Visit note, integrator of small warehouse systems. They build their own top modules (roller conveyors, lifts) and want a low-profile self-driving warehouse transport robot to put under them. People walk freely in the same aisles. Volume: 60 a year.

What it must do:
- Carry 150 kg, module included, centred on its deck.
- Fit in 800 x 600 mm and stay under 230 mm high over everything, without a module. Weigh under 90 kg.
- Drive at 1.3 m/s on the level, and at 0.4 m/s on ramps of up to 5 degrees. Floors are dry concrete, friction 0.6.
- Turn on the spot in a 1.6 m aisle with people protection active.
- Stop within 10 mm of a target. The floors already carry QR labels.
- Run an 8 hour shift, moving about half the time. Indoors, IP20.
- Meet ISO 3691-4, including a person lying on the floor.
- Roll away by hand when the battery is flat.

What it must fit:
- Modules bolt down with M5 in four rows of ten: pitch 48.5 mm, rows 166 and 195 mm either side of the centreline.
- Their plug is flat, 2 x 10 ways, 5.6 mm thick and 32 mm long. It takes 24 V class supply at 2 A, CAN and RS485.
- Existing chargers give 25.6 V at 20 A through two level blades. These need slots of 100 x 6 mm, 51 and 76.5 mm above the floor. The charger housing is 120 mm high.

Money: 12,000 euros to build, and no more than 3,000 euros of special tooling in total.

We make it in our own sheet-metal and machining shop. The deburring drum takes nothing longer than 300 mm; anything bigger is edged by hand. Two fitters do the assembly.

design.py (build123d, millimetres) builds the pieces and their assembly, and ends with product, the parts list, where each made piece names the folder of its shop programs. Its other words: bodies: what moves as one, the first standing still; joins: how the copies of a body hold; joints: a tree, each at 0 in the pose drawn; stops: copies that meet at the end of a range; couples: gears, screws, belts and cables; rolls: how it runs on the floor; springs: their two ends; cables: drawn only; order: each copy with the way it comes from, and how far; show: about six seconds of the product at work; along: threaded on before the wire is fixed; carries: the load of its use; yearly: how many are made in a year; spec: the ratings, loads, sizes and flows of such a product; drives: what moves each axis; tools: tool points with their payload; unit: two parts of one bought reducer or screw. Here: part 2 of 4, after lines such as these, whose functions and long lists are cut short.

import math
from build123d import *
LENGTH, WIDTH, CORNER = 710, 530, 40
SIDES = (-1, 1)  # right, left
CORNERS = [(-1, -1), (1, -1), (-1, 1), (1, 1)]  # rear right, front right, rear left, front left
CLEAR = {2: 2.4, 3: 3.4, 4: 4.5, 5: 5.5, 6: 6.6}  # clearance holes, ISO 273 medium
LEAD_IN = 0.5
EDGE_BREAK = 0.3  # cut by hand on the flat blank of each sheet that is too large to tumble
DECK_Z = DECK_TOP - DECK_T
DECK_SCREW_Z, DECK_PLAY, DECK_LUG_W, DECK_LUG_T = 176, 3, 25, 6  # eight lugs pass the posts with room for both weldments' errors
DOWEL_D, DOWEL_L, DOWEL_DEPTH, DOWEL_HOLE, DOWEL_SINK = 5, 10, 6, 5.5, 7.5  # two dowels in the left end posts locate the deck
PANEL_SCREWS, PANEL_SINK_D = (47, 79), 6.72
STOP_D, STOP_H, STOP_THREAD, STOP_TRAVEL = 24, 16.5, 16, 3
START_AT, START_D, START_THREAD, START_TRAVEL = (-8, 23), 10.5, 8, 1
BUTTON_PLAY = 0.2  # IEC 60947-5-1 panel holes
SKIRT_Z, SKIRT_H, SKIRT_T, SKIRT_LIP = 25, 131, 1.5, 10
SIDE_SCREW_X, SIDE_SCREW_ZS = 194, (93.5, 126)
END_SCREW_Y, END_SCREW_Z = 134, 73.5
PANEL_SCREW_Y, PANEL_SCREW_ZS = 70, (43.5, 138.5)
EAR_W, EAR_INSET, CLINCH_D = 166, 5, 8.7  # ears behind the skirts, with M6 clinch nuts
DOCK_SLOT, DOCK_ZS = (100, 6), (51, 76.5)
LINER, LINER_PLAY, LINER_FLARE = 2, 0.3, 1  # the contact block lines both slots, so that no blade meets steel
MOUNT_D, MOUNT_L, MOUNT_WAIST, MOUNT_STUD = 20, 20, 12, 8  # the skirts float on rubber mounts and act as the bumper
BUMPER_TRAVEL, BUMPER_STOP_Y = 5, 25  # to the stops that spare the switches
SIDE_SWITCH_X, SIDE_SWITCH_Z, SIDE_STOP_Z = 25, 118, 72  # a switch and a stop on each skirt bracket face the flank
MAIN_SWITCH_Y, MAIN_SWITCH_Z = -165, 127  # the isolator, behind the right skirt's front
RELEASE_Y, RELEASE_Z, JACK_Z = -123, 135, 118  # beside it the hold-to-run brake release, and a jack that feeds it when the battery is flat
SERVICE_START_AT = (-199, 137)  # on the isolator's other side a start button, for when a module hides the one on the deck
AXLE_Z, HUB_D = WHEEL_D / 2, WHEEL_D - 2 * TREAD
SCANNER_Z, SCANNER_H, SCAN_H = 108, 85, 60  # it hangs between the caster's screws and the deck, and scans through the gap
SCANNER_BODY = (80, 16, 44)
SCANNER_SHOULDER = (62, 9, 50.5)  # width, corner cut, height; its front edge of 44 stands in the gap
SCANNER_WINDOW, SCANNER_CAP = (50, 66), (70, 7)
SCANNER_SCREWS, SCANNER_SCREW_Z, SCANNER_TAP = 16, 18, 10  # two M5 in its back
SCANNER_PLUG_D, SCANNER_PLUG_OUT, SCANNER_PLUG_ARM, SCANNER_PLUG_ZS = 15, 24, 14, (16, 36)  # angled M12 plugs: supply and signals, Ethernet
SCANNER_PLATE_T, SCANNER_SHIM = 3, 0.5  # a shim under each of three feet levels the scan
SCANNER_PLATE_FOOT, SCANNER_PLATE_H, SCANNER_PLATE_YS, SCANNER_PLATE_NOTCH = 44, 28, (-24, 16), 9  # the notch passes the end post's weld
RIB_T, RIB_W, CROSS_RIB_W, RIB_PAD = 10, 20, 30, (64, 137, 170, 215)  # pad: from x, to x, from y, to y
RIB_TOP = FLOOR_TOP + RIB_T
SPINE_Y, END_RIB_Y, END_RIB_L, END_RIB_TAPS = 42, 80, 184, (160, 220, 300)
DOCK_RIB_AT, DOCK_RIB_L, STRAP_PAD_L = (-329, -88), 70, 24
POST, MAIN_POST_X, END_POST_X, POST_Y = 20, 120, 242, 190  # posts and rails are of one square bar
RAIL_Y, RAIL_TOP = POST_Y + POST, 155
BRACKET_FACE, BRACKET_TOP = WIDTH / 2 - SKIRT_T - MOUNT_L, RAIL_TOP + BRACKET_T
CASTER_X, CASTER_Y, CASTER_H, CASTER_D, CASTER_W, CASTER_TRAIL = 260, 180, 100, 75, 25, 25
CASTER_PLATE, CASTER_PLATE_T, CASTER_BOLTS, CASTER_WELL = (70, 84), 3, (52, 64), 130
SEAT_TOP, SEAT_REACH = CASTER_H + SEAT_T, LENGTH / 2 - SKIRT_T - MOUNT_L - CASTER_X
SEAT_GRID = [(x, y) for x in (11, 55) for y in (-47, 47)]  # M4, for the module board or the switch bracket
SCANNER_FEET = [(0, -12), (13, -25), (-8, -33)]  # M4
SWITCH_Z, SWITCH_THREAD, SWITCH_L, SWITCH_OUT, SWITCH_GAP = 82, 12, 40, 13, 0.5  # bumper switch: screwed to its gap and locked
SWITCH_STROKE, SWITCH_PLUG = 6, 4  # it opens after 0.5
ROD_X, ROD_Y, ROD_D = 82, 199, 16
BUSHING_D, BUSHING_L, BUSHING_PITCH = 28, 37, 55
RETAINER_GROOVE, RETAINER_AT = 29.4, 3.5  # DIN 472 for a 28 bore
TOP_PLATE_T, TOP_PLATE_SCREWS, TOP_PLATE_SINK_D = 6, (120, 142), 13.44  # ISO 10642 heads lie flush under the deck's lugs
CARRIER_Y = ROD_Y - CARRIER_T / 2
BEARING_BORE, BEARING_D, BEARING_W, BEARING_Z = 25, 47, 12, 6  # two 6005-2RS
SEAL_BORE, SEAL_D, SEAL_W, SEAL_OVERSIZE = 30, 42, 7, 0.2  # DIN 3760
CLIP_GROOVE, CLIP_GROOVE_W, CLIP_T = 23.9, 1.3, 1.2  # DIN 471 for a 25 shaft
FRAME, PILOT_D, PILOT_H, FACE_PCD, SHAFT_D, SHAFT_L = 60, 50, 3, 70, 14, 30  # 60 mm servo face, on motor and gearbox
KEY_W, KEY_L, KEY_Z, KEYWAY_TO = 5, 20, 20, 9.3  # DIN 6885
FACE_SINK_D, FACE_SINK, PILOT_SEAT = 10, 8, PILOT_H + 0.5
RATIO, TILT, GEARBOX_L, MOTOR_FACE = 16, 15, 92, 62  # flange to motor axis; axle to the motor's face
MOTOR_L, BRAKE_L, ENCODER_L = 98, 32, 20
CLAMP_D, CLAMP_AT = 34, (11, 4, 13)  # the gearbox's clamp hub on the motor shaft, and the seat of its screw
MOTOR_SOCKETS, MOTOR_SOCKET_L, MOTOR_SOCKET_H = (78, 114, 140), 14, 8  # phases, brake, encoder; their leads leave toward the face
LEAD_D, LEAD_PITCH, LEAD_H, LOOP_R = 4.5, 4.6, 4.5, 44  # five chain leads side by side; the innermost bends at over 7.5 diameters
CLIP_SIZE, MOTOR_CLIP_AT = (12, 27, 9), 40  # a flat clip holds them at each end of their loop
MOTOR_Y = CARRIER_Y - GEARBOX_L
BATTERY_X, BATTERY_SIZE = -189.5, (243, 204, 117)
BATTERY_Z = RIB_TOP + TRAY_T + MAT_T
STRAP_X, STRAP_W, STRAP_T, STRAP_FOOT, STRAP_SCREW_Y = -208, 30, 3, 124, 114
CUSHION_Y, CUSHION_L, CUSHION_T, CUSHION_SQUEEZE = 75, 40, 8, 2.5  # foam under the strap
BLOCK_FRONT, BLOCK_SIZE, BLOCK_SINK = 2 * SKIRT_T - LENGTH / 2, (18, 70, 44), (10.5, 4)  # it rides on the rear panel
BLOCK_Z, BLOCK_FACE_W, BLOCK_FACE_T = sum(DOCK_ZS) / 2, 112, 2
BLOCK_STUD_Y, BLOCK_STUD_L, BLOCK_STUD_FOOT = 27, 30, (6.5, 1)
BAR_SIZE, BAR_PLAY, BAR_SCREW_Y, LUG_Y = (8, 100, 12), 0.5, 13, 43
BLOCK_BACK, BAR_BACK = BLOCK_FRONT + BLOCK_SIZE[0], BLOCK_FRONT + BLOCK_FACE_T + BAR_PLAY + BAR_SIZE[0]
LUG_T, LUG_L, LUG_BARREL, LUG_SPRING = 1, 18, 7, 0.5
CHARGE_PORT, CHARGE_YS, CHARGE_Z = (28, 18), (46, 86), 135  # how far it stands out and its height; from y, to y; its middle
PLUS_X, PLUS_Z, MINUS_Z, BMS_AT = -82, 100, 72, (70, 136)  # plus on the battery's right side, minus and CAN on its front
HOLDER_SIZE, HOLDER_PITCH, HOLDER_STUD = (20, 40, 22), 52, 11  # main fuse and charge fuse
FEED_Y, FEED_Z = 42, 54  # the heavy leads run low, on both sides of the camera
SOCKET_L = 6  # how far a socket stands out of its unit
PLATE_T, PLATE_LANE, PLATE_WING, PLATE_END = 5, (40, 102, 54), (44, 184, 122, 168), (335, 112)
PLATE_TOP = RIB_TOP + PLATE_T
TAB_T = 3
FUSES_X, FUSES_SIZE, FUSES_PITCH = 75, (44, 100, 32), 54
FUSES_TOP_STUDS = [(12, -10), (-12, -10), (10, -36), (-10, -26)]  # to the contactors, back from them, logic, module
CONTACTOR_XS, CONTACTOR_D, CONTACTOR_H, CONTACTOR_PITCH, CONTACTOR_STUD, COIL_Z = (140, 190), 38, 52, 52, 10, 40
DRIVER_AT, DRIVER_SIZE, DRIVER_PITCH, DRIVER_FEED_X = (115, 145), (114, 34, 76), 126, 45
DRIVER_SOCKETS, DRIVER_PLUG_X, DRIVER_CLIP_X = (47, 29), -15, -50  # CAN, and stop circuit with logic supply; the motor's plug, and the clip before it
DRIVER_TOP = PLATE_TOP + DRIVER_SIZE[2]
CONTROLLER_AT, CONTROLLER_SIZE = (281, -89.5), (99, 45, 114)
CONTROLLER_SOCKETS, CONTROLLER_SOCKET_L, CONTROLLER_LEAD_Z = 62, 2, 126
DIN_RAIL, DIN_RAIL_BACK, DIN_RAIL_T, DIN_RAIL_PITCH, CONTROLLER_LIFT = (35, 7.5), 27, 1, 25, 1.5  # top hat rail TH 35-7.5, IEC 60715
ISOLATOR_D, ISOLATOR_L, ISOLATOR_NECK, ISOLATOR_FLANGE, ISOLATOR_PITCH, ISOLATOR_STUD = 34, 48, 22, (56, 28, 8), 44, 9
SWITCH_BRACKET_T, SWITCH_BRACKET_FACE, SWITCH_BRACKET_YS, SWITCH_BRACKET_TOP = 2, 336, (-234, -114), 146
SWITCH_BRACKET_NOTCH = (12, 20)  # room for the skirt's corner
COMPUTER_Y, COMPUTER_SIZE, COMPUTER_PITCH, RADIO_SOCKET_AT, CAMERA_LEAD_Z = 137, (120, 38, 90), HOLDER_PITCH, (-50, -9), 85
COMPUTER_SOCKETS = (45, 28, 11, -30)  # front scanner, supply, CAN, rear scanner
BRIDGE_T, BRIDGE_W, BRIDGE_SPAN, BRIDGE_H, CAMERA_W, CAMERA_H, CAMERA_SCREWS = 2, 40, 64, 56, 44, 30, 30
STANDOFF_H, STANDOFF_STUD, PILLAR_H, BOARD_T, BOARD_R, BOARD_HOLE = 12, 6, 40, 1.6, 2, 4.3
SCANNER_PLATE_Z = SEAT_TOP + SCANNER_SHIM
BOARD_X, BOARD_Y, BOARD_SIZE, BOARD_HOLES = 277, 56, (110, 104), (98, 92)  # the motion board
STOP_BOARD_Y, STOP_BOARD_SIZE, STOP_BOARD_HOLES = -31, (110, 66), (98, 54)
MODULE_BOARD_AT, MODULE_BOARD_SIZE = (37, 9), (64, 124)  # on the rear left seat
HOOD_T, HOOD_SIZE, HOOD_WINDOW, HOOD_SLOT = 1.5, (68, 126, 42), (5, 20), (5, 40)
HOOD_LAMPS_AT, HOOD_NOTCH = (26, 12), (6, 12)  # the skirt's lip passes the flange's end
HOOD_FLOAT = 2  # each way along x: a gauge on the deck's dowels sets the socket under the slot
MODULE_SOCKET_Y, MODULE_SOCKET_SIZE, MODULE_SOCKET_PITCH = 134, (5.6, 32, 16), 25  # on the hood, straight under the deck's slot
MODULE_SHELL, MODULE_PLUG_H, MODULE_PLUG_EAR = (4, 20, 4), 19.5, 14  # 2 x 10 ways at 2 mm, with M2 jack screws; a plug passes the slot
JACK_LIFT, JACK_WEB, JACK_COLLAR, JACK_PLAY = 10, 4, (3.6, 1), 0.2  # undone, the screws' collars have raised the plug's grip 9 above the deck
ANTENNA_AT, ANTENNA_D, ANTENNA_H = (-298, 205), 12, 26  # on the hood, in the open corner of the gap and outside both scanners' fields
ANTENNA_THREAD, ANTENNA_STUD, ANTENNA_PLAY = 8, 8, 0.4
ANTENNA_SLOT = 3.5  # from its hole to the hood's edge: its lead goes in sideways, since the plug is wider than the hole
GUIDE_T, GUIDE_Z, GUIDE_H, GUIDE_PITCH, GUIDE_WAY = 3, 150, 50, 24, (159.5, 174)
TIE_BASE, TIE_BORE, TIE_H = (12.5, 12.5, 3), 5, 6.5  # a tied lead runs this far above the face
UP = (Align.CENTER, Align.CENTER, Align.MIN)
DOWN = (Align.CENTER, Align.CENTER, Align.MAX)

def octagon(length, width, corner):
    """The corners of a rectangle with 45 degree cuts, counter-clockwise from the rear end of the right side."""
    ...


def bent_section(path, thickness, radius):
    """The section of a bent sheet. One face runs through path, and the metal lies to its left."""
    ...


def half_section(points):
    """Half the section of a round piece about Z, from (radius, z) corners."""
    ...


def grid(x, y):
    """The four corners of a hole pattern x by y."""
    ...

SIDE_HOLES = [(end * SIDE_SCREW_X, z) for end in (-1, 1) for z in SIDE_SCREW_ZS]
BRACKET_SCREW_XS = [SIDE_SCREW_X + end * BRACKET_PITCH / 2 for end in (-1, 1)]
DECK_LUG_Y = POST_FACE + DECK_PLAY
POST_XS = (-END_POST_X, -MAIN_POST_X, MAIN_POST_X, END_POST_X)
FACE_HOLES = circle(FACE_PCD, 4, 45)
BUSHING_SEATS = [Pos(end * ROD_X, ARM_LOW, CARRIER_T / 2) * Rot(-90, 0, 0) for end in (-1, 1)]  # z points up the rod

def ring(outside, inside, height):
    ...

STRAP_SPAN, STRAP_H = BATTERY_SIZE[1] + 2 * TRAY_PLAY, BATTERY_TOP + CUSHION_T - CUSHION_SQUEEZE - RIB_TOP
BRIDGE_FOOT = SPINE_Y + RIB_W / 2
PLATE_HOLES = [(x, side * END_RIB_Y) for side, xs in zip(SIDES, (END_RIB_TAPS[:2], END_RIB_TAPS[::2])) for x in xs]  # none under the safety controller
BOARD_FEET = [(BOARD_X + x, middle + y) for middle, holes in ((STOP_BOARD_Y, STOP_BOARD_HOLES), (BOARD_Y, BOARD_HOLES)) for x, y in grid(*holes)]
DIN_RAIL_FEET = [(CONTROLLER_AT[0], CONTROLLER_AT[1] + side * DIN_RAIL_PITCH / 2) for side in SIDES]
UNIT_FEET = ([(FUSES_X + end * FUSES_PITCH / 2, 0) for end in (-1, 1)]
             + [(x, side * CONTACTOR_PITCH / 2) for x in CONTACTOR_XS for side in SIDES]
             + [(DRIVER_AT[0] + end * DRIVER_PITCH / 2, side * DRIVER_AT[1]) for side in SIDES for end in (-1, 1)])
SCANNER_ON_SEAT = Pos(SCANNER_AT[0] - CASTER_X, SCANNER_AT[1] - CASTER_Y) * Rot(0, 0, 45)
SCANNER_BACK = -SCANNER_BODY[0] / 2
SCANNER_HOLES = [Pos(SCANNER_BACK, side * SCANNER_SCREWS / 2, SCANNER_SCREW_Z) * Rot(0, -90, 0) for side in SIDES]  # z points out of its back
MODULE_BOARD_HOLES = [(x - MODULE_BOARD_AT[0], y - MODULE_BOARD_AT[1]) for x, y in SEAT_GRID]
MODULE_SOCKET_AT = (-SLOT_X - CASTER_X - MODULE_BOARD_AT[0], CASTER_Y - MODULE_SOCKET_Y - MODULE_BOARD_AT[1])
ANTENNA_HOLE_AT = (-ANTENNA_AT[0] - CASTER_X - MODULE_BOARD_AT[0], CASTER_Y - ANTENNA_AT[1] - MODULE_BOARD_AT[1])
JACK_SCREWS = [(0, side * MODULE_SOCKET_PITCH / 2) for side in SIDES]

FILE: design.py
def hat(span, height, foot, width, thickness, screw_y, top_holes=()):
    """A strap over something, along y. Origin: between the feet."""
    path = [(-foot, 0), (-span / 2, 0), (-span / 2, height), (span / 2, height), (span / 2, 0), (foot, 0)]
    with BuildPart() as strap:
        extrude(Plane.YZ * bent_section(path, thickness, thickness), amount=width / 2, both=True)
        with GridLocations(0, 2 * screw_y, 1, 2):
            Hole(CLEAR[5] / 2)
        for place in top_holes:
            with Locations(place):
                Hole(CLEAR[3] / 2)
    return strap.part


def make_battery_strap():
    return hat(STRAP_SPAN, STRAP_H, STRAP_FOOT, STRAP_W, STRAP_T, STRAP_SCREW_Y)


def make_battery_cushion():
    """Drawn unsqueezed. It is laid on the battery, sticky face up, and stays on the strap. Origin: the middle of the underside."""
    with BuildPart() as cushion:
        Box(STRAP_W, CUSHION_L, CUSHION_T, align=UP)
    return cushion.part


def make_camera_bridge():
    return hat(BRIDGE_SPAN, BRIDGE_H, BRIDGE_FOOT, BRIDGE_W, BRIDGE_T, SPINE_Y, grid(CAMERA_SCREWS, CAMERA_SCREWS))


BAR_ZS, BAR_TAPS = [z - BLOCK_Z for z in DOCK_ZS], (-BAR_SCREW_Y, BAR_SCREW_Y, LUG_Y)
BAR_SCREW_HOLES = [(side * BAR_SCREW_Y, z) for z in BAR_ZS for side in SIDES]
BLOCK_HOLES = [(side * BLOCK_STUD_Y, 0) for side in SIDES]


def make_contact_block():
    """Holds the two charging bars, which slide in from the side. Origin: the middle of the face that lies on the panel; +z points into the robot."""
    depth, width, height = BLOCK_SIZE
    with BuildPart() as block:
        with BuildSketch():
            RectangleRounded(BLOCK_FACE_W, height, 3)
        extrude(amount=BLOCK_FACE_T)
        Box(width, height, depth, align=UP)
        with BuildSketch(), Locations([(0, z) for z in BAR_ZS]):  # the liners
            SlotOverall(*(size + 2 * LINER for size in DOCK_SLOT))
        extrude(amount=-SKIRT_T)
        with BuildSketch(Plane.XY.offset(BLOCK_FACE_T)), Locations([(0, z) for z in BAR_ZS]):
            SlotOverall(*DOCK_SLOT)
        extrude(amount=-BLOCK_FACE_T - SKIRT_T, mode=Mode.SUBTRACT)
        chamfer([edge for rim in block.faces().group_by(Axis.Z)[0] for edge in rim.inner_wires()[0].edges()], LINER_FLARE)
        with Locations([(0, z, BLOCK_FACE_T) for z in BAR_ZS]):
            Box(BLOCK_FACE_W, BAR_SIZE[2] + BAR_PLAY, BAR_SIZE[0] + BAR_PLAY, align=UP, mode=Mode.SUBTRACT)
        with Locations([(y, z, depth) for y, z in BAR_SCREW_HOLES]):
            CounterBoreHole(CLEAR[5] / 2, BLOCK_SINK[0] / 2, BLOCK_SINK[1], BLOCK_BACK - BAR_BACK)
        with Locations([Pos(y, z) * Rot(180, 0, 0) for y, z in BLOCK_HOLES]):
            CounterBoreHole(CLEAR[5] / 2, BLOCK_STUD_FOOT[0] / 2 + 0.5, BLOCK_STUD_FOOT[1] + 0.5)  # over the studs' feet
    return block.part


def make_contact_bar():
    """Its lead is screwed straight to its back, beside the block."""
    with BuildPart() as bar:
        Box(*BAR_SIZE)
        with Locations(Plane.YZ), Locations([(y, 0) for y in BAR_TAPS]):
            Hole(5 / 2)  # M5
    return bar.part


def make_switch_bracket():
    """Holds the isolator, a start button, the brake release and its jack. Origin: on the seat's top, over the swivel axis."""
    face, height, t = SWITCH_BRACKET_FACE - CASTER_X, SWITCH_BRACKET_TOP - SEAT_TOP, SWITCH_BRACKET_T
    start, end = (y + CASTER_Y for y in SWITCH_BRACKET_YS)
    with BuildPart() as bracket:
        extrude(Plane.XZ.offset(-start) * bent_section([(SEAT_GRID[0][0] - 7, 0), (face, 0), (face, height)], t, t), amount=end - start, dir=(0, 1, 0))
        with Locations((face, start)):
            Box(*SWITCH_BRACKET_NOTCH, height, align=(Align.MAX, Align.MIN, Align.MIN), mode=Mode.SUBTRACT)
        with BuildSketch():
            with Locations(SEAT_GRID):
                Circle(CLEAR[4] / 2)
            with Locations((CASTER_BOLTS[0] / 2, 0)):
                RectangleRounded(24, CASTER_BOLTS[1] + 14, 6)  # over the caster's screws
        extrude(amount=t, mode=Mode.SUBTRACT)
        with BuildSketch(Plane.YZ.offset(face)):
            with Locations((MAIN_SWITCH_Y + CASTER_Y, MAIN_SWITCH_Z - SEAT_TOP)):
                Circle(ISOLATOR_NECK / 2 + BUTTON_PLAY)
                with GridLocations(ISOLATOR_PITCH, 0, 2, 1):
                    Circle(CLEAR[4] / 2)
            with Locations([(y + CASTER_Y, z - SEAT_TOP) for y, z in ((RELEASE_Y, RELEASE_Z), (RELEASE_Y, JACK_Z), SERVICE_START_AT)]):
                Circle((START_THREAD + BUTTON_PLAY) / 2)
        extrude(amount=-t, mode=Mode.SUBTRACT)
    return bracket.part


def make_electronics_plate(deburred=True):
    """Notched where the motors dip; it also cools the servo drives. Origin: on the underside, under the axle."""
    (rear, notch, lane), (wing_rear, wing_front, inner, outer), (front, side) = PLATE_LANE, PLATE_WING, PLATE_END
    half = [(front, side), (wing_front, side), (wing_front, outer), (wing_rear, outer), (wing_rear, inner), (notch, inner), (notch, lane),
            (rear, lane)]
    with BuildPart() as plate:
        with BuildSketch() as plan:
            Polygon(*half, *((x, -y) for x, y in reversed(half)), align=None)
            fillet(plan.vertices(), 4)
            with Locations([(BOARD_X - 10, 0)]):
                RectangleRounded(56, 120, 8, mode=Mode.SUBTRACT)  # air for the boards
        extrude(amount=PLATE_T)
        if deburred:
            chamfer(plate.faces().filter_by(Plane.XY).edges(), EDGE_BREAK)
        with Locations(PLATE_HOLES):
            Hole(CLEAR[5] / 2)
        with Locations(BOARD_FEET + UNIT_FEET + DIN_RAIL_FEET):
            Hole(4 / 2)  # M4
    return plate.part


def make_scanner_plate():
    """An angle that holds a scanner by its back. Origin: level with the underside, on the scanner's axis; the scanner looks along +x."""
    (right, left), t, notch = SCANNER_PLATE_YS, SCANNER_PLATE_T, SCANNER_PLATE_NOTCH
    toe, heel = SCANNER_BACK - SCANNER_PLATE_FOOT, SCANNER_BACK - 2 * t - 0.5
    with BuildPart() as plate:
        angle = bent_section([(toe, 0), (SCANNER_BACK, 0), (SCANNER_BACK, SCANNER_PLATE_H)], t, t)
        extrude(Plane.XZ.offset(-right) * angle, amount=left - right, dir=(0, 1, 0))
        with BuildSketch():
            Polygon((heel, left), (toe, left), (toe, left - notch), (heel - notch, left - notch), align=None)
        extrude(amount=t, mode=Mode.SUBTRACT)
        fillet(plate.edges().filter_by(Axis.Z).group_by(Axis.X)[0] + plate.edges().filter_by(Axis.X).group_by(Axis.Z)[-1], 3)
        with Locations([SCANNER_ON_SEAT.inverse() * Pos(foot) for foot in SCANNER_FEET]):
            Hole(CLEAR[4] / 2)
        with Locations([Pos(0, 0, SCANNER_Z - SCANNER_PLATE_Z) * hole for hole in SCANNER_HOLES]):
            Hole(CLEAR[5] / 2, t)
    return plate.part


def make_hood():
    """Covers the module board, holds the module's socket up under the deck's slot, and is the antenna's ground plane. Origin: on the underside, over the board's middle."""
    x, length, drop = HOOD_SIZE[0] / 2, *HOOD_SIZE[1:]
    with BuildPart() as hood:
        extrude(Plane.XZ * bent_section([(x, HOOD_T - drop), (x, HOOD_T), (-x, HOOD_T)], HOOD_T, HOOD_T), amount=length / 2, both=True)
        with BuildSketch():
            with Locations(MODULE_SOCKET_AT):
                RectangleRounded(*HOOD_WINDOW, 1)  # for the socket's lead
                with Locations(JACK_SCREWS):
                    Circle(CLEAR[2] / 2)
            with Locations(ANTENNA_HOLE_AT):
                Circle((ANTENNA_THREAD + ANTENNA_PLAY) / 2)
                Rectangle(ANTENNA_SLOT, length / 2, align=(Align.CENTER, Align.MAX))
            with Locations(HOOD_LAMPS_AT):
                SlotOverall(HOOD_SLOT[1], HOOD_SLOT[0], rotation=90)  # over the signal lamps
            with Locations(MODULE_BOARD_HOLES):
                SlotCenterToCenter(2 * HOOD_FLOAT, CLEAR[4])
        extrude(amount=HOOD_T, mode=Mode.SUBTRACT)
        with Locations((x, -length / 2, HOOD_T)):
            Box(*HOOD_NOTCH, drop, align=(Align.MAX, Align.MIN, Align.MAX), mode=Mode.SUBTRACT)
    return hood.part


def make_cable_guide():
    """A hook that holds the harness against a post. Origin: between the screws; +x points outward, +y up."""
    near, far = (y - POST_Y for y in GUIDE_WAY)
    top, prong = GUIDE_H / 2, 3
    with BuildPart() as guide:
        with BuildSketch() as plan:
            Polygon((near - prong, -top), (POST / 2 - 1, -top), (POST / 2 - 1, top), (far, top), (far, 4.5 - top), (near, 4.5 - top), (near, top - 5),
                    (near + 7, top - 5), (near + 7, top), (near - prong, top), align=None)
            fillet(plan.vertices(), 1.5)
        extrude(amount=GUIDE_T)
        with GridLocations(0, GUIDE_PITCH, 1, 2):
            Hole(CLEAR[4] / 2)
    return guide.part


def bare_board(size, holes):
    with BuildPart() as board:
        with BuildSketch():
            RectangleRounded(*size, BOARD_R)
        extrude(amount=BOARD_T)
        with Locations(holes):
            Hole(BOARD_HOLE / 2)
    return board.part


def make_stop_board():
    return bare_board(STOP_BOARD_SIZE, grid(*STOP_BOARD_HOLES))


def make_motion_board():
    return bare_board(BOARD_SIZE, grid(*BOARD_HOLES))


def make_module_board():
    return bare_board(MODULE_BOARD_SIZE, MODULE_BOARD_HOLES)


# ================================================================ Bought units, drawn to catalogue sizes

ALONG_X, ALONG_Y = (0, 90, 0), (-90, 0, 0)  # turn +z onto +x and +y
RUN = 0.05  # play between the fixed and the moving part of a unit


def make_gearbox_housing():
    """Origin: the middle of the output face; the motor sits on +x."""
    barrel, axis = FRAME - 2, Plane.YZ.shift_origin((0, 0, -GEARBOX_L))
    with BuildPart() as housing:
        with BuildSketch() as flange:
            Rectangle(FRAME, FRAME)
            chamfer(flange.vertices(), 3)
        extrude(amount=-12)
        Cylinder(PILOT_D / 2, PILOT_H, align=UP)
        Cylinder(barrel / 2, GEARBOX_L + FRAME / 2, align=DOWN)
        with Locations((0, 0, -GEARBOX_L)):
            Box(FRAME / 2 + 2, barrel, FRAME, align=(Align.MIN, Align.CENTER, Align.CENTER))
        with BuildSketch(axis.offset(MOTOR_FACE)) as adapter:
            Rectangle(FRAME, FRAME)
            chamfer(adapter.vertices(), 3)
        extrude(amount=FRAME / 2 + 2 - MOTOR_FACE)
        with Locations(FACE_HOLES):
            Hole(5 / 2, 12)  # M5
        with Locations(axis.offset(MOTOR_FACE)):
            CounterBoreHole(14 + RUN, PILOT_D / 2, PILOT_SEAT, MOTOR_FACE + 9)
            Hole(CLAMP_D / 2 + 1, 22)
            with Locations(FACE_HOLES):
                Hole(5 / 2, 12)
        with Locations([Pos(MOTOR_FACE - CLAMP_AT[2], side * FRAME / 2, side * CLAMP_AT[0] - GEARBOX_L) * Rot(-90 * side, 0, 0) for side in SIDES]):
            Hole(4, FRAME / 2)  # for the clamp screw and its key
        with Locations((0, 0, PILOT_H)):
            CounterBoreHole(10 + RUN, 20, 2, 24)
        with Locations((0, 0, RUN - 20)):
            Cylinder(23.5, 58, align=DOWN, mode=Mode.SUBTRACT)  # room for the two planetary stages
    return housing.part


def make_gearbox_output():
    shaft, tip = (SHAFT_D - 0.02) / 2, PILOT_H + SHAFT_L
    with BuildPart() as output:
        revolve(half_section([(0, -77.7), (23, -77.7), (23, -20), (10, -20), (10, 1), (shaft, 1), (shaft, tip - LEAD_IN), (shaft - LEAD_IN, tip),
                              (0, tip)]), Axis.Z)
        with BuildSketch(Plane.YZ.offset(SHAFT_D / 2 - 3)):
            with Locations((0, KEY_Z)):
                SlotOverall(KEY_L, KEY_W - 0.02, rotation=90)  # P9
        extrude(amount=KEY_W, mode=Mode.SUBTRACT)
    return output.part


def make_key():
    with BuildPart() as key:
        with BuildSketch(Plane.YZ):
            SlotOverall(KEY_L, KEY_W, rotation=90)
        extrude(amount=KEY_W)
    return key.part


def make_gearbox_input():
    """Clamp coupling and bevel pinion. Origin and axes as the motor's."""
    with BuildPart() as pinion:
        revolve(half_section([(SHAFT_D / 2, 5), (CLAMP_D / 2, 5), (CLAMP_D / 2, 21), (14, 21), (14, MOTOR_FACE), (8, MOTOR_FACE + 8),
                              (0, MOTOR_FACE + 8), (0, SHAFT_L + 2), (SHAFT_D / 2, SHAFT_L + 2)]), Axis.Z)
        Box(CLAMP_D, 1.5, 24, align=(Align.MIN, Align.CENTER, Align.MIN), mode=Mode.SUBTRACT)
        with Locations(Pos(CLAMP_AT) * Rot(*ALONG_Y)):
            Cylinder(3.75, CLAMP_D, align=UP, mode=Mode.SUBTRACT)
            Hole(CLEAR[4] / 2, CLAMP_AT[1])
            Hole(4 / 2, CLAMP_D)
    return pinion.part


def motor_section(start, length, socket, leads):
    """A length of the motor's eight-sided body behind its face, with a socket on top that is so many leads wide; the other leads pass beside it."""
    with BuildPart() as body:
        with BuildSketch(Plane.XY.offset(-start)):
            RegularPolygon(FRAME / 2, 8, major_radius=False, rotation=22.5)
        extrude(amount=-length)
        chamfer(body.faces().sort_by(Axis.Z)[0].edges(), 0.8)
        with Locations(((leads + 1) % 2 * LEAD_PITCH / 2, FRAME / 2, -socket)):
            Box(leads * LEAD_PITCH, MOTOR_SOCKET_H, MOTOR_SOCKET_L, align=(Align.CENTER, Align.MIN, Align.CENTER))
    return body.part


def make_motor_case():
    """Origin: the middle of the mounting face; the shaft points along +z, and +y is up."""
    with BuildPart() as case:
        add(motor_section(0, MOTOR_L, MOTOR_SOCKETS[0], 3))
        with BuildSketch() as flange:
            Rectangle(FRAME, FRAME)
            chamfer(flange.vertices(), 3)
        extrude(amount=-8)
        Cylinder(PILOT_D / 2, PILOT_H, align=UP)
        with Locations(FACE_HOLES):
            Hole(CLEAR[5] / 2, 8)
        Hole(SHAFT_D / 2 + RUN)
        with Locations((0, 0, -14)):
            Cylinder(27, 70, align=DOWN, mode=Mode.SUBTRACT)
    return case.part


def make_motor_stator():
    with BuildPart() as stator:
        revolve(half_section([(17, -17), (25, -17), (25, -24), (27, -24), (27, -74), (25, -74), (25, -81), (17, -81), (17, -74), (15.5, -74),
                              (15.5, -24), (17, -24)]), Axis.Z)
    return stator.part


def make_motor_rotor():
    shaft, tail = SHAFT_D / 2, 6 - MOTOR_L - BRAKE_L - ENCODER_L
    with BuildPart() as rotor:
        revolve(half_section([(0, SHAFT_L), (shaft - LEAD_IN, SHAFT_L), (shaft, SHAFT_L - LEAD_IN), (shaft, -14 - RUN), (9, -14 - RUN),
                              (9, -24), (15, -24), (15, -74), (9, -74), (9, RUN - 84), (shaft, RUN - 84),  # magnets
                              (shaft, -MOTOR_L - 4), (22, -MOTOR_L - 4), (22, -MOTOR_L - 8), (4, -MOTOR_L - 8),  # brake disc
                              (4, tail + 1), (15, tail + 1), (15, tail), (0, tail)]), Axis.Z)  # encoder disc
    return rotor.part


def make_motor_brake():
    with BuildPart() as brake:
        add(motor_section(MOTOR_L, BRAKE_L, MOTOR_SOCKETS[1], 4))
        with Locations((0, 0, -MOTOR_L)):
            CounterBoreHole(5, 23, 8.3, BRAKE_L)
    return brake.part


def make_motor_encoder():
    with BuildPart() as encoder:
        add(motor_section(MOTOR_L + BRAKE_L, ENCODER_L, MOTOR_SOCKETS[2], 5))
        with Locations((0, 0, -MOTOR_L - BRAKE_L)):
            Cylinder(20, ENCODER_L - 3, align=DOWN, mode=Mode.SUBTRACT)
    return encoder.part


def make_bearing_inner():
    return ring(32, BEARING_BORE, BEARING_W)


def make_bearing_outer():
    with BuildPart() as outer:
        add(ring(BEARING_D, 32.2, BEARING_W))
        chamfer(outer.edges().filter_by(GeomType.CIRCLE).group_by(SortBy.RADIUS)[-1], 0.3)
    return outer.part


def make_shaft_seal():
    lip, case = SEAL_BORE / 2, (SEAL_D + SEAL_OVERSIZE) / 2
    with BuildPart() as seal:
        revolve(half_section([(case, 0), (case, SEAL_W), (lip + 1, SEAL_W), (lip - 0.3, 2.5), (lip + 1, 1), (lip + 2, 1), (lip + 2, SEAL_W - 1.5),
                              (case - 1.5, SEAL_W - 1.5), (case - 1.5, 0)]), Axis.Z)
    return seal.part


def make_circlip():
    with BuildPart() as clip:
        with BuildSketch():
            with Locations((0, -0.5)):
                Circle(CLIP_GROOVE / 2 + 2.5)
            with Locations((-3.2, CLIP_GROOVE / 2 + 1.8), (3.2, CLIP_GROOVE / 2 + 1.8)):
                Circle(2.2)
                Circle(1, mode=Mode.SUBTRACT)
            Circle(CLIP_GROOVE / 2, mode=Mode.SUBTRACT)
            Rectangle(2.4, BEARING_BORE, align=(Align.CENTER, Align.MIN), mode=Mode.SUBTRACT)
        extrude(amount=CLIP_T)
    return clip.part


def make_ball_bushing():
    with BuildPart() as bushing:
        Cylinder((BUSHING_D - 0.01) / 2, BUSHING_L, align=UP)
        chamfer(bushing.edges().filter_by(GeomType.CIRCLE), LEAD_IN)
        Hole(ROD_D / 2 + 0.02)
    return bushing.part


def make_bushing_circlip():
    r = RETAINER_GROOVE / 2
    with BuildPart() as clip:
        with BuildSketch():
            Circle(r)
            with Locations((0, 0.5)):
                Circle(r - 2.4, mode=Mode.SUBTRACT)
            with Locations([(side * 5, r - 3.9) for side in SIDES]):
                Circle(2)
                Circle(1, mode=Mode.SUBTRACT)
            Rectangle(6.4, BUSHING_D, align=(Align.CENTER, Align.MIN), mode=Mode.SUBTRACT)
        extrude(amount=-CLIP_T)
    return clip.part


CASTER_RACE, CASTER_AXLE = -9, (-CASTER_TRAIL, 0, CASTER_D / 2 - CASTER_H)


def make_caster_plate():
    """Origin: the top of the swivel axis."""
    with BuildPart() as plate:
        with BuildSketch():
            RectangleRounded(*CASTER_PLATE, 6)
        extrude(amount=-CASTER_PLATE_T)
        revolve(half_section([(0, 0), (28, 0), (28, CASTER_RACE + 2), (26, CASTER_RACE), (8, CASTER_RACE), (8, -16.1), (14, -16.1), (14, -19),
                              (0, -19)]), Axis.Z)
        with Locations(grid(*CASTER_BOLTS)):
            Hole(CLEAR[6] / 2)
    return plate.part


def make_caster_fork():
    x, _, z = CASTER_AXLE
    with BuildPart() as fork:
        with BuildSketch(Plane.XZ):
            Polygon((-21, -12), (x - 11, z), (x + 9, z - 6), (21, -20), (21, -12), align=None)
            with Locations((x, z)):
                Circle(11)
        extrude(amount=18, both=True)
        Box(2 * CASTER_D, 30, 2 * CASTER_H, mode=Mode.SUBTRACT)
        revolve(half_section([(8 + RUN, CASTER_RACE - RUN), (26, CASTER_RACE - RUN), (28, CASTER_RACE - 2), (28, -16), (8 + RUN, -16)]), Axis.Z)
        with Locations(CASTER_AXLE):
            Cylinder(5, 36, rotation=ALONG_Y)
            for side in SIDES:
                with Locations((0, side * 19, 0)):
                    Cylinder(7.5, 2, rotation=ALONG_Y)
    return fork.part

def make_caster_wheel():
    rim, half = CASTER_D / 2, CASTER_W / 2
    side = [(5 + RUN, 14.9), (11, 14.9), (13, 8), (rim - 10, 8), (rim - 8, half), (rim, half)]
    with BuildPart() as wheel:
        revolve(half_section(side + [(r, -z) for r, z in reversed(side)]), Axis.Z)
        fillet(wheel.edges().filter_by(GeomType.CIRCLE).group_by(SortBy.RADIUS)[-1], 4)
    return wheel.part


SCANNER_PLUG_REACH = (SCANNER_BODY[0] - SCANNER_BODY[1]) / math.sqrt(2) + SCANNER_PLUG_OUT
SCANNER_PLUGS = [Rot(0, 0, -45) * Pos(0, -SCANNER_PLUG_REACH, z) for z in SCANNER_PLUG_ZS]  # on a cut rear corner; each lead leaves along -x


def make_scanner():
    """Origin: the middle of the base; it looks along +x."""
    (low, high), (cap_d, cap_h) = SCANNER_WINDOW, SCANNER_CAP
    sill, eaves = SCANNER_SHOULDER[2], SCANNER_H - cap_h
    with BuildPart() as scanner:
        for width, corner, height in (SCANNER_BODY, SCANNER_SHOULDER):
            with BuildSketch():
                Polygon(*octagon(width, width, corner), align=None)
            extrude(amount=height)
        chamfer(scanner.faces().sort_by(Axis.Z)[-1].edges(), 1.5)
        revolve(half_section([(0, sill), (low / 2, sill), (high / 2, eaves), (cap_d / 2, eaves), (cap_d / 2, SCANNER_H - 1), (cap_d / 2 - 1, SCANNER_H),
                              (0, SCANNER_H)]), Axis.Z)
        with Locations(SCANNER_PLUGS):
            Cylinder(SCANNER_PLUG_D / 3, SCANNER_PLUG_ARM, rotation=ALONG_X, align=DOWN)
            with Locations((0, SCANNER_PLUG_OUT)):
                Cylinder(SCANNER_PLUG_D / 2, SCANNER_PLUG_OUT + SCANNER_PLUG_D / 2, rotation=ALONG_Y, align=DOWN)
        with Locations(SCANNER_HOLES):
            Hole(5 / 2, SCANNER_TAP)  # M5
    return scanner.part


def make_battery():
    """Origin: the middle of the underside."""
    length, width, height = BATTERY_SIZE
    with BuildPart() as battery:
        Box(*BATTERY_SIZE, align=UP)
        fillet(battery.edges().filter_by(Axis.Z), 6)
        chamfer(battery.faces().sort_by(Axis.Z)[-1].edges(), 2)
        with BuildSketch(Plane.XY.offset(height - 14)):  # the lid's seam
            Rectangle(length, width)
            RectangleRounded(length - 2, width - 2, 5, mode=Mode.SUBTRACT)
        extrude(amount=1, mode=Mode.SUBTRACT)
        with Locations([(end * 85, 0, height) for end in (-1, 1)]):  # grips
            Box(24, 100, 20, mode=Mode.SUBTRACT)
        with Locations((PLUS_X - BATTERY_X, -width / 2, PLUS_Z - BATTERY_Z)):
            Cylinder(7, 2 * SOCKET_L, rotation=ALONG_Y)
        with Locations([(length / 2, y, z - BATTERY_Z) for y, z in ((FEED_Y, MINUS_Z), BMS_AT)]):
            Cylinder(7, 2 * SOCKET_L, rotation=ALONG_X)
        with Locations((-length / 2, CHARGE_YS[0], CHARGE_Z - BATTERY_Z)):
            Box(CHARGE_PORT[0], CHARGE_YS[1] - CHARGE_YS[0], CHARGE_PORT[1], align=(Align.MAX, Align.MIN, Align.CENTER))
    return battery.part


def foot_tabs(pitch, width, angle=0, screw=4):
    """The screw tabs of a unit that stands on a plate."""
    with BuildSketch() as tabs:
        RectangleRounded(pitch + 11, width, 2)
        with GridLocations(pitch, 0, 2, 1):
            Circle(CLEAR[screw] / 2, mode=Mode.SUBTRACT)
    return tabs.sketch.rotate(Axis.Z, angle)


def make_fuse_holder():
    with BuildPart() as holder:
        Box(*HOLDER_SIZE, align=UP)
        fillet(holder.edges().filter_by(Axis.Z), 3)
        extrude(foot_tabs(HOLDER_PITCH, HOLDER_SIZE[0], 90, 5), amount=TAB_T)
        with Locations((0, 0, HOLDER_SIZE[2])):
            Box(12, 8, 5, align=UP)  # the fuse
            with GridLocations(0, 2 * HOLDER_STUD, 1, 2):
                Cylinder(5, SOCKET_L, align=UP)
    return holder.part


def make_fuse_block():
    length, _, height = FUSES_SIZE
    with BuildPart() as block:
        Box(*FUSES_SIZE, align=UP)
        fillet(block.edges().filter_by(Axis.Z), 3)
        extrude(foot_tabs(FUSES_PITCH, 20), amount=TAB_T)
        with Locations([(x, y, height) for x, y in FUSES_TOP_STUDS]):
            Cylinder(5, SOCKET_L, align=UP)
        with Locations([(0, y, height) for y in (9, 19, 29, 39)]):  # two drive fuses, module and logic
            Box(30, 7, 8, align=UP)
        with Locations([(0, side * FEED_Y, FEED_Z - PLATE_TOP) for side in SIDES]):
            Cylinder(6, length + 2 * SOCKET_L, rotation=ALONG_X)
    return block.part


def make_contactor():
    with BuildPart() as contactor:
        Cylinder(CONTACTOR_D / 2, CONTACTOR_H, align=UP)
        fillet(contactor.edges().filter_by(GeomType.CIRCLE).sort_by(Axis.Z)[-1], 2)
        extrude(foot_tabs(CONTACTOR_PITCH, 16, 90), amount=TAB_T)
        with Locations([(0, side * CONTACTOR_STUD, CONTACTOR_H) for side in SIDES]):
            Cylinder(4.5, SOCKET_L, align=UP)
        with Locations((0, 0, CONTACTOR_H)):
            Box(28, 2, 8, align=UP)  # barrier between the studs
        with Locations((0, -CONTACTOR_D / 2, COIL_Z)):
            Box(10, 4, 8)
    return contactor.part


def make_servo_drive():
    length, width, height = DRIVER_SIZE
    with BuildPart() as drive:
        Box(*DRIVER_SIZE, align=UP)
        with Locations([(x, side * width / 2, height / 2 + 3) for x in range(-48, 32, 8) for side in SIDES]):  # cooling ribs
            Box(4, 6, height - 14, mode=Mode.SUBTRACT)
        extrude(foot_tabs(DRIVER_PITCH, 24), amount=TAB_T)
        with Locations([(x, 0, height) for x in DRIVER_SOCKETS]):
            Box(12, 18, SOCKET_L, align=UP)
        with Locations((DRIVER_PLUG_X, 0, height)):
            Box(MOTOR_SOCKET_L, *CLIP_SIZE[1:], align=UP)  # phases, brake and encoder
        with Locations((DRIVER_FEED_X, 0, FEED_Z - PLATE_TOP)):
            Box(18, width + 2 * SOCKET_L, 12)  # supply terminals, on both sides
    return drive.part


def make_safety_controller():
    """Base unit and speed monitor, side by side. Origin: under the middle of its rail, which runs along y."""
    length, width, height = CONTROLLER_SIZE
    span, top = DIN_RAIL
    with BuildPart() as controller:
        with Locations((0, 0, CONTROLLER_LIFT)):
            Box(*CONTROLLER_SIZE, align=UP)
        chamfer(controller.edges().filter_by(Axis.Y).group_by(Axis.Z)[-1], 12)
        Box(span - 4, width, top, align=UP, mode=Mode.SUBTRACT)
        with Locations((0, 0, top)):  # its claws grip the rail's flanges
            Box(span, width, DIN_RAIL_T, align=DOWN, mode=Mode.SUBTRACT)
        with Locations([(end * CONTROLLER_SOCKETS / 2, width / 2, CONTROLLER_LEAD_Z - PLATE_TOP) for end in (-1, 1)]):
            Box(22, 2 * CONTROLLER_SOCKET_L, 8)  # outputs, inputs
    return controller.part


def make_din_rail():
    """Origin: the middle of the underside; it runs along y."""
    (span, top), back, t = DIN_RAIL, DIN_RAIL_BACK / 2, DIN_RAIL_T
    with BuildPart() as rail:
        extrude(Plane.XZ * bent_section([(-span / 2, top - t), (-back, top - t), (-back, 0), (back, 0), (back, top - t), (span / 2, top - t)], t, t / 2),
                amount=CONTROLLER_SIZE[1] / 2, both=True)
        with GridLocations(0, DIN_RAIL_PITCH, 1, 2):
            Hole(CLEAR[4] / 2)
    return rail.part


def make_isolator():
    """Origin: the middle of the flange's face, behind the panel; +y is up."""
    neck = SWITCH_BRACKET_T
    with BuildPart() as isolator:
        with BuildSketch():
            SlotOverall(*ISOLATOR_FLANGE[:2])
        extrude(amount=-ISOLATOR_FLANGE[2])
        with Locations((0, 0, -ISOLATOR_FLANGE[2])):
            Cylinder(ISOLATOR_D / 2, ISOLATOR_L - ISOLATOR_FLANGE[2], align=DOWN)
        Cylinder(ISOLATOR_NECK / 2, neck, align=UP)
        with GridLocations(ISOLATOR_PITCH, 0, 2, 1):
            Hole(4 / 2, ISOLATOR_FLANGE[2])  # M4
        with Locations([(0, way * ISOLATOR_STUD, -ISOLATOR_L) for way in (-1, 1)]):
            Cylinder(6, SOCKET_L, align=DOWN)
        with Locations((6.5, -6, neck), (-6, 6.5, neck)):  # stops for on and off
            Cylinder(2, 5, align=UP)
        with Locations((0, 0, neck)):
            Hole(5 + RUN, 10)
        with Locations((0, 0, neck - 10)):
            Cylinder(8 + RUN, 3 + 2 * RUN, mode=Mode.SUBTRACT)
    return isolator.part


def make_isolator_knob():
    with BuildPart() as knob:
        with BuildSketch(Plane.XY.offset(0.5)):
            SlotOverall(ISOLATOR_NECK, 8)
        extrude(amount=13)
        revolve(half_section([(0, 1), (4, 1), (4, 0.5), (5, 0.5), (5, -8.5), (8, -8.5), (8, -11.5), (0, -11.5)]), Axis.Z)
    return knob.part


def make_computer():
    length, width, height = COMPUTER_SIZE
    with BuildPart() as computer:
        Box(*COMPUTER_SIZE, align=UP)
        with Locations([(x, side * width / 2, height / 2 + 3) for x in range(-52, 53, 8) for side in SIDES]):  # cooling ribs
            Box(4, 8, height - 14, mode=Mode.SUBTRACT)
        extrude(foot_tabs(COMPUTER_PITCH, CROSS_RIB_W, 90, 5), amount=TAB_T)
        with Locations([(x, 0, height) for x in COMPUTER_SOCKETS]):
            Box(13, 15, SOCKET_L, align=UP)
        with Locations((length / 2, 0, CAMERA_LEAD_Z - RIB_TOP)):
            Box(2 * SOCKET_L, 14, 8)
        with Locations((*RADIO_SOCKET_AT, height)):  # RP-SMA, for the antenna's lead
            Cylinder(4, SOCKET_L, align=UP)
    return computer.part


def make_antenna():
    """A stub on a hollow stud, through which its lead leaves. Origin: on the hood."""
    foot, stud = ANTENNA_D / 2, ANTENNA_THREAD / 2
    with BuildPart() as antenna:
        revolve(half_section([(0, ANTENNA_H), (foot - 2, ANTENNA_H), (foot - 1, 4), (foot, 4), (foot, 0), (stud, 0), (stud, LEAD_IN - ANTENNA_STUD),
                              (stud - LEAD_IN, -ANTENNA_STUD), (0, -ANTENNA_STUD)]), Axis.Z)
        fillet(antenna.edges().sort_by(Axis.Z)[-1], 2)
    return antenna.part


def make_camera():
    """Origin: the middle of the top face; it looks down."""
    with BuildPart() as camera:
        Box(CAMERA_W, CAMERA_W, CAMERA_H, align=DOWN)
        fillet(camera.edges().filter_by(Axis.Z), 3)
        with Locations((0, 0, -CAMERA_H)):
            Cylinder(CAMERA_W / 2 - 1, 5, align=DOWN)  # ring light
            Cylinder(8, 12, align=DOWN)
        with Locations((-CAMERA_W / 2, 0, CAMERA_LEAD_Z - RIB_TOP - BRIDGE_H)):
            Box(SOCKET_L, 14, 8)
        with Locations(grid(CAMERA_SCREWS, CAMERA_SCREWS)):
            Hole(3 / 2, 6)  # M3
    return camera.part


PLUNGER_TIP, SWITCH_END = MOUNT_L - SWITCH_GAP, SWITCH_OUT - SWITCH_L


def make_bumper_switch():
    """Origin: where it leaves the seat's leg; the plunger points along +z."""
    with BuildPart() as switch:
        with Locations((0, 0, SWITCH_OUT)):
            Cylinder(SWITCH_THREAD / 2, SWITCH_L, align=DOWN)
            Hole(3 + RUN, 4)
        with Locations((0, 0, SWITCH_END)):
            Cylinder(SWITCH_PLUG, 2 * SWITCH_PLUG, align=DOWN)  # the lead's swivel plug
        with Locations((0, 0, SWITCH_OUT - 4)):
            Cylinder(4 + RUN, 2 + SWITCH_STROKE, align=DOWN, mode=Mode.SUBTRACT)
    return switch.part


def make_bumper_plunger():
    with BuildPart() as plunger:
        revolve(half_section([(0, PLUNGER_TIP), (3, PLUNGER_TIP), (3, SWITCH_OUT - 4), (4, SWITCH_OUT - 4), (4, SWITCH_OUT - 6),
                              (0, SWITCH_OUT - 6)]), Axis.Z)
        fillet(plunger.edges().sort_by(Axis.Z)[-1], 0.5)
    return plunger.part


def make_module_socket():
    """Origin: on the hood."""
    height = MODULE_SOCKET_SIZE[2]
    with BuildPart() as socket:
        Box(*MODULE_SOCKET_SIZE, align=UP)
        with Locations((0, 0, height)):
            Box(*MODULE_SHELL, align=DOWN, mode=Mode.SUBTRACT)
        with Locations(JACK_SCREWS):
            Hole(2 / 2)  # M2
    return socket.part


def make_bridging_plug():
    """Closes the stop loop while no module is plugged in. Its captive screws jack it up until its grip stands out of the slot. Origin: on the socket's face."""
    thickness, length, _ = MODULE_SOCKET_SIZE
    with BuildPart() as plug:
        Box(thickness, length, MODULE_PLUG_EAR, align=UP)
        Box(thickness, MODULE_SHELL[1], MODULE_PLUG_H, align=UP)
        Box(*(size - 0.2 for size in MODULE_SHELL), align=DOWN)
        with Locations([(side * thickness / 2, 0, MODULE_PLUG_H - drop) for side in SIDES for drop in (2, 4.5)]):  # grooves of the grip
            Box(1.6, MODULE_SHELL[1], 1.5, mode=Mode.SUBTRACT)
        with Locations([Pos(x, y) * Rot(180, 0, 0) for x, y in JACK_SCREWS]):
            CounterBoreHole(CLEAR[2] / 2, JACK_COLLAR[0] / 2 + JACK_PLAY, MODULE_PLUG_EAR - JACK_WEB)
    return plug.part


def make_plug_screw():
    """A jack screw: the plug's web lies between its head and its collar. Origin: under the head."""
    with BuildPart() as screw:
        add(make_screw("ISO4762", 2, MODULE_PLUG_EAR + JACK_LIFT))
        with Locations((0, 0, -JACK_WEB - JACK_PLAY)):
            Cylinder(JACK_COLLAR[0] / 2, JACK_COLLAR[1], align=DOWN)
    return screw.part


def make_lead_clip():
    """Origin: the middle of the sticky face; the leads run along x."""
    with BuildPart() as clip:
        Box(*CLIP_SIZE, align=UP)
        with Locations((0, 0, LEAD_H)):
            Box(CLIP_SIZE[0], 5 * LEAD_PITCH, LEAD_PITCH, mode=Mode.SUBTRACT)
    return clip.part


JACK_L = 13


def make_jack():
    """Origin: on the panel's face."""
    with BuildPart() as jack:
        revolve(half_section([(1, 1), (1, -7), (2.8, -7), (2.8, 2), (5, 2), (5, 0), (4, 0), (4, -8), (3.25, -8), (3.25, -JACK_L), (0, -JACK_L), (0, 1)]), Axis.Z)
    return jack.part


def make_cable_tie():
    """Origin: the middle of the sticky face; the lead runs along x."""
    with BuildPart() as tie:
        Box(*TIE_BASE, align=UP)
        with BuildSketch(Plane.YZ), Locations((0, TIE_H)):
            Circle(TIE_BORE / 2 + 1.2)
            Circle(TIE_BORE / 2, mode=Mode.SUBTRACT)
        extrude(amount=1.25, both=True)
    return tie.part


def make_rubber_mount():
    """Origin: the face with the stud; the tapped end points along +z."""
    r = MOUNT_D / 2
    with BuildPart() as mount:
        with BuildSketch(Plane.XZ):
            with BuildLine():
                Polyline((r, 2), (r, 0), (3, 0), (3, -MOUNT_STUD), (0, -MOUNT_STUD), (0, MOUNT_L - MOUNT_STUD), (3, MOUNT_L - MOUNT_STUD),
                         (3, MOUNT_L), (r, MOUNT_L), (r, MOUNT_L - 2))
                ThreePointArc((r, MOUNT_L - 2), (MOUNT_WAIST / 2, MOUNT_L / 2), (r, 2))
            make_face()
        revolve(axis=Axis.Z)
    return mount.part


def panel_button(collar_d, collar_h, thread, length, stem, travel):
    """The fixed part of a panel button. Origin: on the panel's face."""
    with BuildPart() as body:
        Cylinder(collar_d / 2, collar_h, align=UP)
        Cylinder(thread / 2, length, align=DOWN)
        with Locations((0, 0, collar_h)):
            Hole(stem / 2 + RUN, collar_h + 5)
        with Locations((0, 0, -5)):
            Cylinder(stem / 2 + 1 + RUN, 2 + travel, align=DOWN, mode=Mode.SUBTRACT)
    return body.part


STOP_COLLAR, STOP_BLOCK, STOP_BLOCK_Z, START_L = 9, (24, 30, 28), -10, 22


def make_stop_body():
    return panel_button(STOP_D - 2, STOP_COLLAR, STOP_THREAD, 16, 8, STOP_TRAVEL)


def make_stop_head():
    r, roof = STOP_D / 2, STOP_COLLAR + STOP_TRAVEL + 0.5
    with BuildPart() as head:
        revolve(half_section([(0, STOP_H), (r, STOP_H), (r, STOP_TRAVEL + 0.2), (r - 0.9, STOP_TRAVEL + 0.2), (r - 0.9, roof), (4, roof), (4, -5),
                              (5, -5), (5, -7), (0, -7)]), Axis.Z)
        fillet(head.edges().sort_by(Axis.Z)[-1], 1)
    return head.part


def make_stop_contacts():
    with BuildPart() as block:
        Box(*STOP_BLOCK, align=DOWN)
        with Locations((0, 0, -STOP_BLOCK[2])):
            Box(STOP_BLOCK[0], 1, 2 * 6, mode=Mode.SUBTRACT)  # between the two channels
        Hole(STOP_THREAD / 2, 16 + STOP_BLOCK_Z)
        with Locations((STOP_BLOCK[0] / 2, 0, -18)):
            Box(2 * SOCKET_L, 16, 8)
    return block.part


def make_start_body():
    return panel_button(START_D, 1, START_THREAD, START_L, 4, START_TRAVEL)


def make_start_cap():
    r = START_D / 2 - 0.5
    with BuildPart() as cap:
        revolve(half_section([(0, 3), (r - 0.6, 3), (r, 2.5), (r, 2.1), (2, 2.1), (2, -5), (3, -5), (3, -7), (0, -7)]), Axis.Z)
    return cap.part


def make_ring_terminal():
    """Origin: the middle of the ring's underside; the barrel points along +y."""
    with BuildPart() as lug:
        with BuildSketch():
            Circle(5)
            Rectangle(4, LUG_L, align=(Align.CENTER, Align.MIN))
            Circle(5.3 / 2, mode=Mode.SUBTRACT)
        extrude(amount=LUG_T)
        with Locations((0, LUG_L, LUG_BARREL / 2 + 0.3)):
            Cylinder(LUG_BARREL / 2, 10, rotation=ALONG_Y, align=DOWN)
    return lug.part


# ================================================================ Standard fasteners

SCREW_HEADS = {  # head diameter, head height, socket across flats
    "ISO7380": {4: (7.6, 2.2, 2.5), 5: (9.5, 2.75, 3), 6: (10.5, 3.3, 4)},
    "ISO4762": {2: (3.8, 2, 1.5), 3: (5.5, 3, 2.5), 4: (7, 4, 3), 5: (8.5, 5, 4), 6: (10, 6, 5)},
    "ISO10642": {3: (PANEL_SINK_D, 1.86, 2), 6: (TOP_PLATE_SINK_D, 3.72, 4)},
}


def make_screw(standard, d, length):
    head, height, key = SCREW_HEADS[standard][d]
    top = 0 if standard == "ISO10642" else height
    with BuildPart() as screw:
        with BuildSketch(Plane.XZ):
            with BuildLine():
                tip = [(0, top), (0, -length), (0.4 * d, -length), (d / 2, 0.1 * d - length)]
                if standard == "ISO10642":
                    Polyline(*tip, (d / 2, -height), (head / 2, 0), close=True)
                elif standard == "ISO4762":
                    Polyline(*tip, (d / 2, 0), (head / 2, 0), (head / 2, 0.9 * height), (0.45 * head, height), close=True)
                else:
                    Polyline((0.25 * head, height), *tip, (d / 2, 0), (head / 2, 0), (head / 2, 0.15 * height))
                    ThreePointArc((head / 2, 0.15 * height), (0.4 * head, 0.65 * height), (0.25 * head, height))
            make_face()
        revolve(axis=Axis.Z)
        with BuildSketch(Plane.XY.offset(top)):
            RegularPolygon(key / 2, 6, major_radius=False)
        extrude(amount=-0.55 * height, mode=Mode.SUBTRACT)
    return screw.part


DECK_SCREW_L, DECK_SCREW_FLANGE = 25, (13.6, 1.2)  # ISO 7380-2


def make_deck_screw():
    with BuildPart() as screw:
        add(make_screw("ISO7380", 6, DECK_SCREW_L))
        Cylinder(DECK_SCREW_FLANGE[0] / 2, DECK_SCREW_FLANGE[1], align=UP)
    return screw.part


def make_nut(d, flats, height):
    with BuildPart() as nut:
        with BuildSketch():
            RegularPolygon(flats / 2, 6, major_radius=False)
        extrude(amount=height)
        Hole(d / 2)
    return nut.part


def make_lock_nut():
    with BuildPart() as nut:
        add(make_nut(5, 8, 4.7))
        add(ring(7.5, 5, 6.2))
    return nut.part


def make_weld_stud():
    with BuildPart() as stud:
        Cylinder(BLOCK_STUD_FOOT[0] / 2, BLOCK_STUD_FOOT[1], align=UP)
        Cylinder(5 / 2, BLOCK_STUD_L, align=UP)
        chamfer(stud.edges().sort_by(Axis.Z)[-1], LEAD_IN)
    return stud.part


def make_dowel():
    with BuildPart() as dowel:
        Cylinder(DOWEL_D / 2, DOWEL_L, align=UP)
        chamfer(dowel.edges().filter_by(GeomType.CIRCLE), LEAD_IN)
    return dowel.part


def make_clinch_nut():
    with BuildPart() as nut:
        Cylinder(11 / 2, 4, align=UP)
        Cylinder(CLINCH_D / 2, 0.9, align=DOWN)
        Hole(6 / 2)
    return nut.part


def make_standoff(height, d=4, flats=7):
    with BuildPart() as standoff:
        with BuildSketch():
            RegularPolygon(flats / 2, 6, major_radius=False)
        extrude(amount=height)
        Cylinder(d / 2, STANDOFF_STUD, align=DOWN)
        with Locations((0, 0, height)):
            Hole(d / 2, 9)
    return standoff.part


# ================================================================ Where the copies go

HALF_TURN, FLIP = Rot(0, 0, 180), Rot(180, 0, 0)
BOTH = [Location(), HALF_TURN]  # as drawn, and turned about the robot's middle
OUTWARD = {side: Rot(0, 0, 90 - 90 * side) for side in SIDES}  # turns +y toward that side
ENDWARD = {end: Rot(0, 0, 90 - 90 * end) for end in (-1, 1)}  # turns +x toward that end
ONTO_X, ONTO_Y = Rot(*ALONG_X), Rot(*ALONG_Y)


def at_corners(x, y, z, turn=None):
    return [Pos(end * x, side * y, z) * {None: Location(), "end": ENDWARD[end], "side": OUTWARD[side]}[turn] for end, side in CORNERS]


def on(places, holes, z=0, turn=Location()):
    """A hole pattern on each of several places."""
    return [place * Pos(x, y, z) * turn for place in places for x, y in holes]


SEATS, CASTERS = at_corners(CASTER_X, CASTER_Y, CASTER_H, "end"), at_corners(CASTER_X, CASTER_Y, CASTER_H)
SCANNER_SEATS, SERVICE_SEAT, MODULE_SEAT = [SEATS[0], SEATS[3]], SEATS[1], SEATS[2]
BRACKETS = at_corners(SIDE_SCREW_X, RAIL_Y, BRACKET_TOP, "side")
BRACKET_WASHERS = on(BRACKETS, [(x - SIDE_SCREW_X, 0) for x in BRACKET_SCREW_XS])
DECK_LUGS = [OUTWARD[side] * Pos(x, DECK_LUG_Y, DECK_Z) for side in SIDES for x in POST_XS]
SLEEVES = [lug * Pos(0, -DECK_PLAY, DECK_SCREW_Z - DECK_Z) * ONTO_Y for lug in DECK_LUGS]
GUIDES = [Pos(end * (MAIN_POST_X + (POST + GUIDE_T) / 2), side * POST_Y, GUIDE_Z) * OUTWARD[side] * Plane.YZ.location * Pos(0, 0, -GUIDE_T / 2)
          for end, side in CORNERS]
MODULES = [Pos(0, side * CARRIER_Y, AXLE_Z) * OUTWARD[-side] * Rot(90, 0, 0) for side in SIDES]
GEARBOXES = [module * Rot(0, 0, 90 + side * (90 - TILT)) for module, side in zip(MODULES, SIDES)]
MOTOR_WAY = Vector(1, 0, 0).rotate(Axis.Y, -TILT)
MOTORS = [Plane(Vector(0, side * MOTOR_Y, AXLE_Z) + MOTOR_WAY * MOTOR_FACE, x_dir=(0, -1, 0), z_dir=-MOTOR_WAY).location for side in SIDES]
BUSHINGS = [module * seat * Pos(0, 0, RETAINER_AT) for module in MODULES for seat in BUSHING_SEATS]  # the lower one of each pair
RODS = [Pos(bushing.position.X, bushing.position.Y) for bushing in BUSHINGS]
TOP_PLATES = [Pos(0, side * ROD_Y, RAIL_TOP) * OUTWARD[side] for side in SIDES]
SWITCHES = ([seat * Pos(SEAT_REACH, 0, SWITCH_Z - CASTER_H) * Plane.YZ.location for seat in SEATS]
            + [place * ONTO_Y for place in at_corners(SIDE_SCREW_X + SIDE_SWITCH_X, BRACKET_FACE, SIDE_SWITCH_Z, "side")])
SWITCH_WAYS = [Vector(end, 0, 0) for end, _ in CORNERS] + [Vector(0, side, 0) for _, side in CORNERS]  # where each plunger points
BUMPER_STOPS = ([place * ONTO_X for place in at_corners(CASTER_X + SEAT_REACH, CASTER_Y + BUMPER_STOP_Y, SWITCH_Z, "end")]
                + [place * ONTO_Y for place in at_corners(SIDE_SCREW_X, BRACKET_FACE, SIDE_STOP_Z, "side")])
ISOLATOR = Pos(SWITCH_BRACKET_FACE - SWITCH_BRACKET_T, MAIN_SWITCH_Y, MAIN_SWITCH_Z) * Plane.YZ.location
RELEASE, JACK = (Pos(SWITCH_BRACKET_FACE, RELEASE_Y, z) * Plane.YZ.location for z in (RELEASE_Z, JACK_Z))
CONTROLLER, BLOCK = Pos(*CONTROLLER_AT, PLATE_TOP), Pos(BLOCK_FRONT, 0, BLOCK_Z) * Plane.YZ.location
MOTOR_CLIPS = [motor * Pos(0, FRAME / 2, -MOTOR_CLIP_AT) * ONTO_Y * Rot(0, 0, 90) for motor in MOTORS]
DRIVER_CLIPS = [Pos(DRIVER_AT[0] + DRIVER_CLIP_X, side * DRIVER_AT[1], DRIVER_TOP) for side in SIDES]
SCANNERS = [seat * SCANNER_ON_SEAT * Pos(0, 0, SCANNER_Z - CASTER_H) for seat in SCANNER_SEATS]
MOUNTS = ([Pos(x, side * BRACKET_FACE, z) * OUTWARD[side] * ONTO_Y for side in SIDES for x, z in SIDE_HOLES]
          + [place * ONTO_X for place in at_corners(CASTER_X + SEAT_REACH, END_SCREW_Y, END_SCREW_Z, "end")])
CLINCHES = [Pos(end * (LENGTH / 2 - 2 * SKIRT_T), side * PANEL_SCREW_Y, z) * ENDWARD[-end] * ONTO_X for end, side in CORNERS for z in PANEL_SCREW_ZS]
SKIRT_SCREWS = [mount * Pos(0, 0, MOUNT_L + SKIRT_T) for mount in MOUNTS] + [nut * Pos(0, 0, -2 * SKIRT_T) * FLIP for nut in CLINCHES]
BARS = [Pos(BAR_BACK - BAR_SIZE[0] / 2, 0, z) * turn for z, turn in zip(DOCK_ZS, (Location(), FLIP))]  # minus below, plus above
LUGS = [Pos(BAR_BACK, y, z) * ONTO_X * Rot(0, 0, turn) for y, z, turn in zip((LUG_Y, -LUG_Y), DOCK_ZS, (0, 90))]
MAIN_FUSE, CHARGE_FUSE = Pos(-MAIN_POST_X, -COMPUTER_Y, RIB_TOP), Pos(*DOCK_RIB_AT, RIB_TOP)
HOLDER_HOLES = [(0, side * HOLDER_PITCH / 2) for side in SIDES]
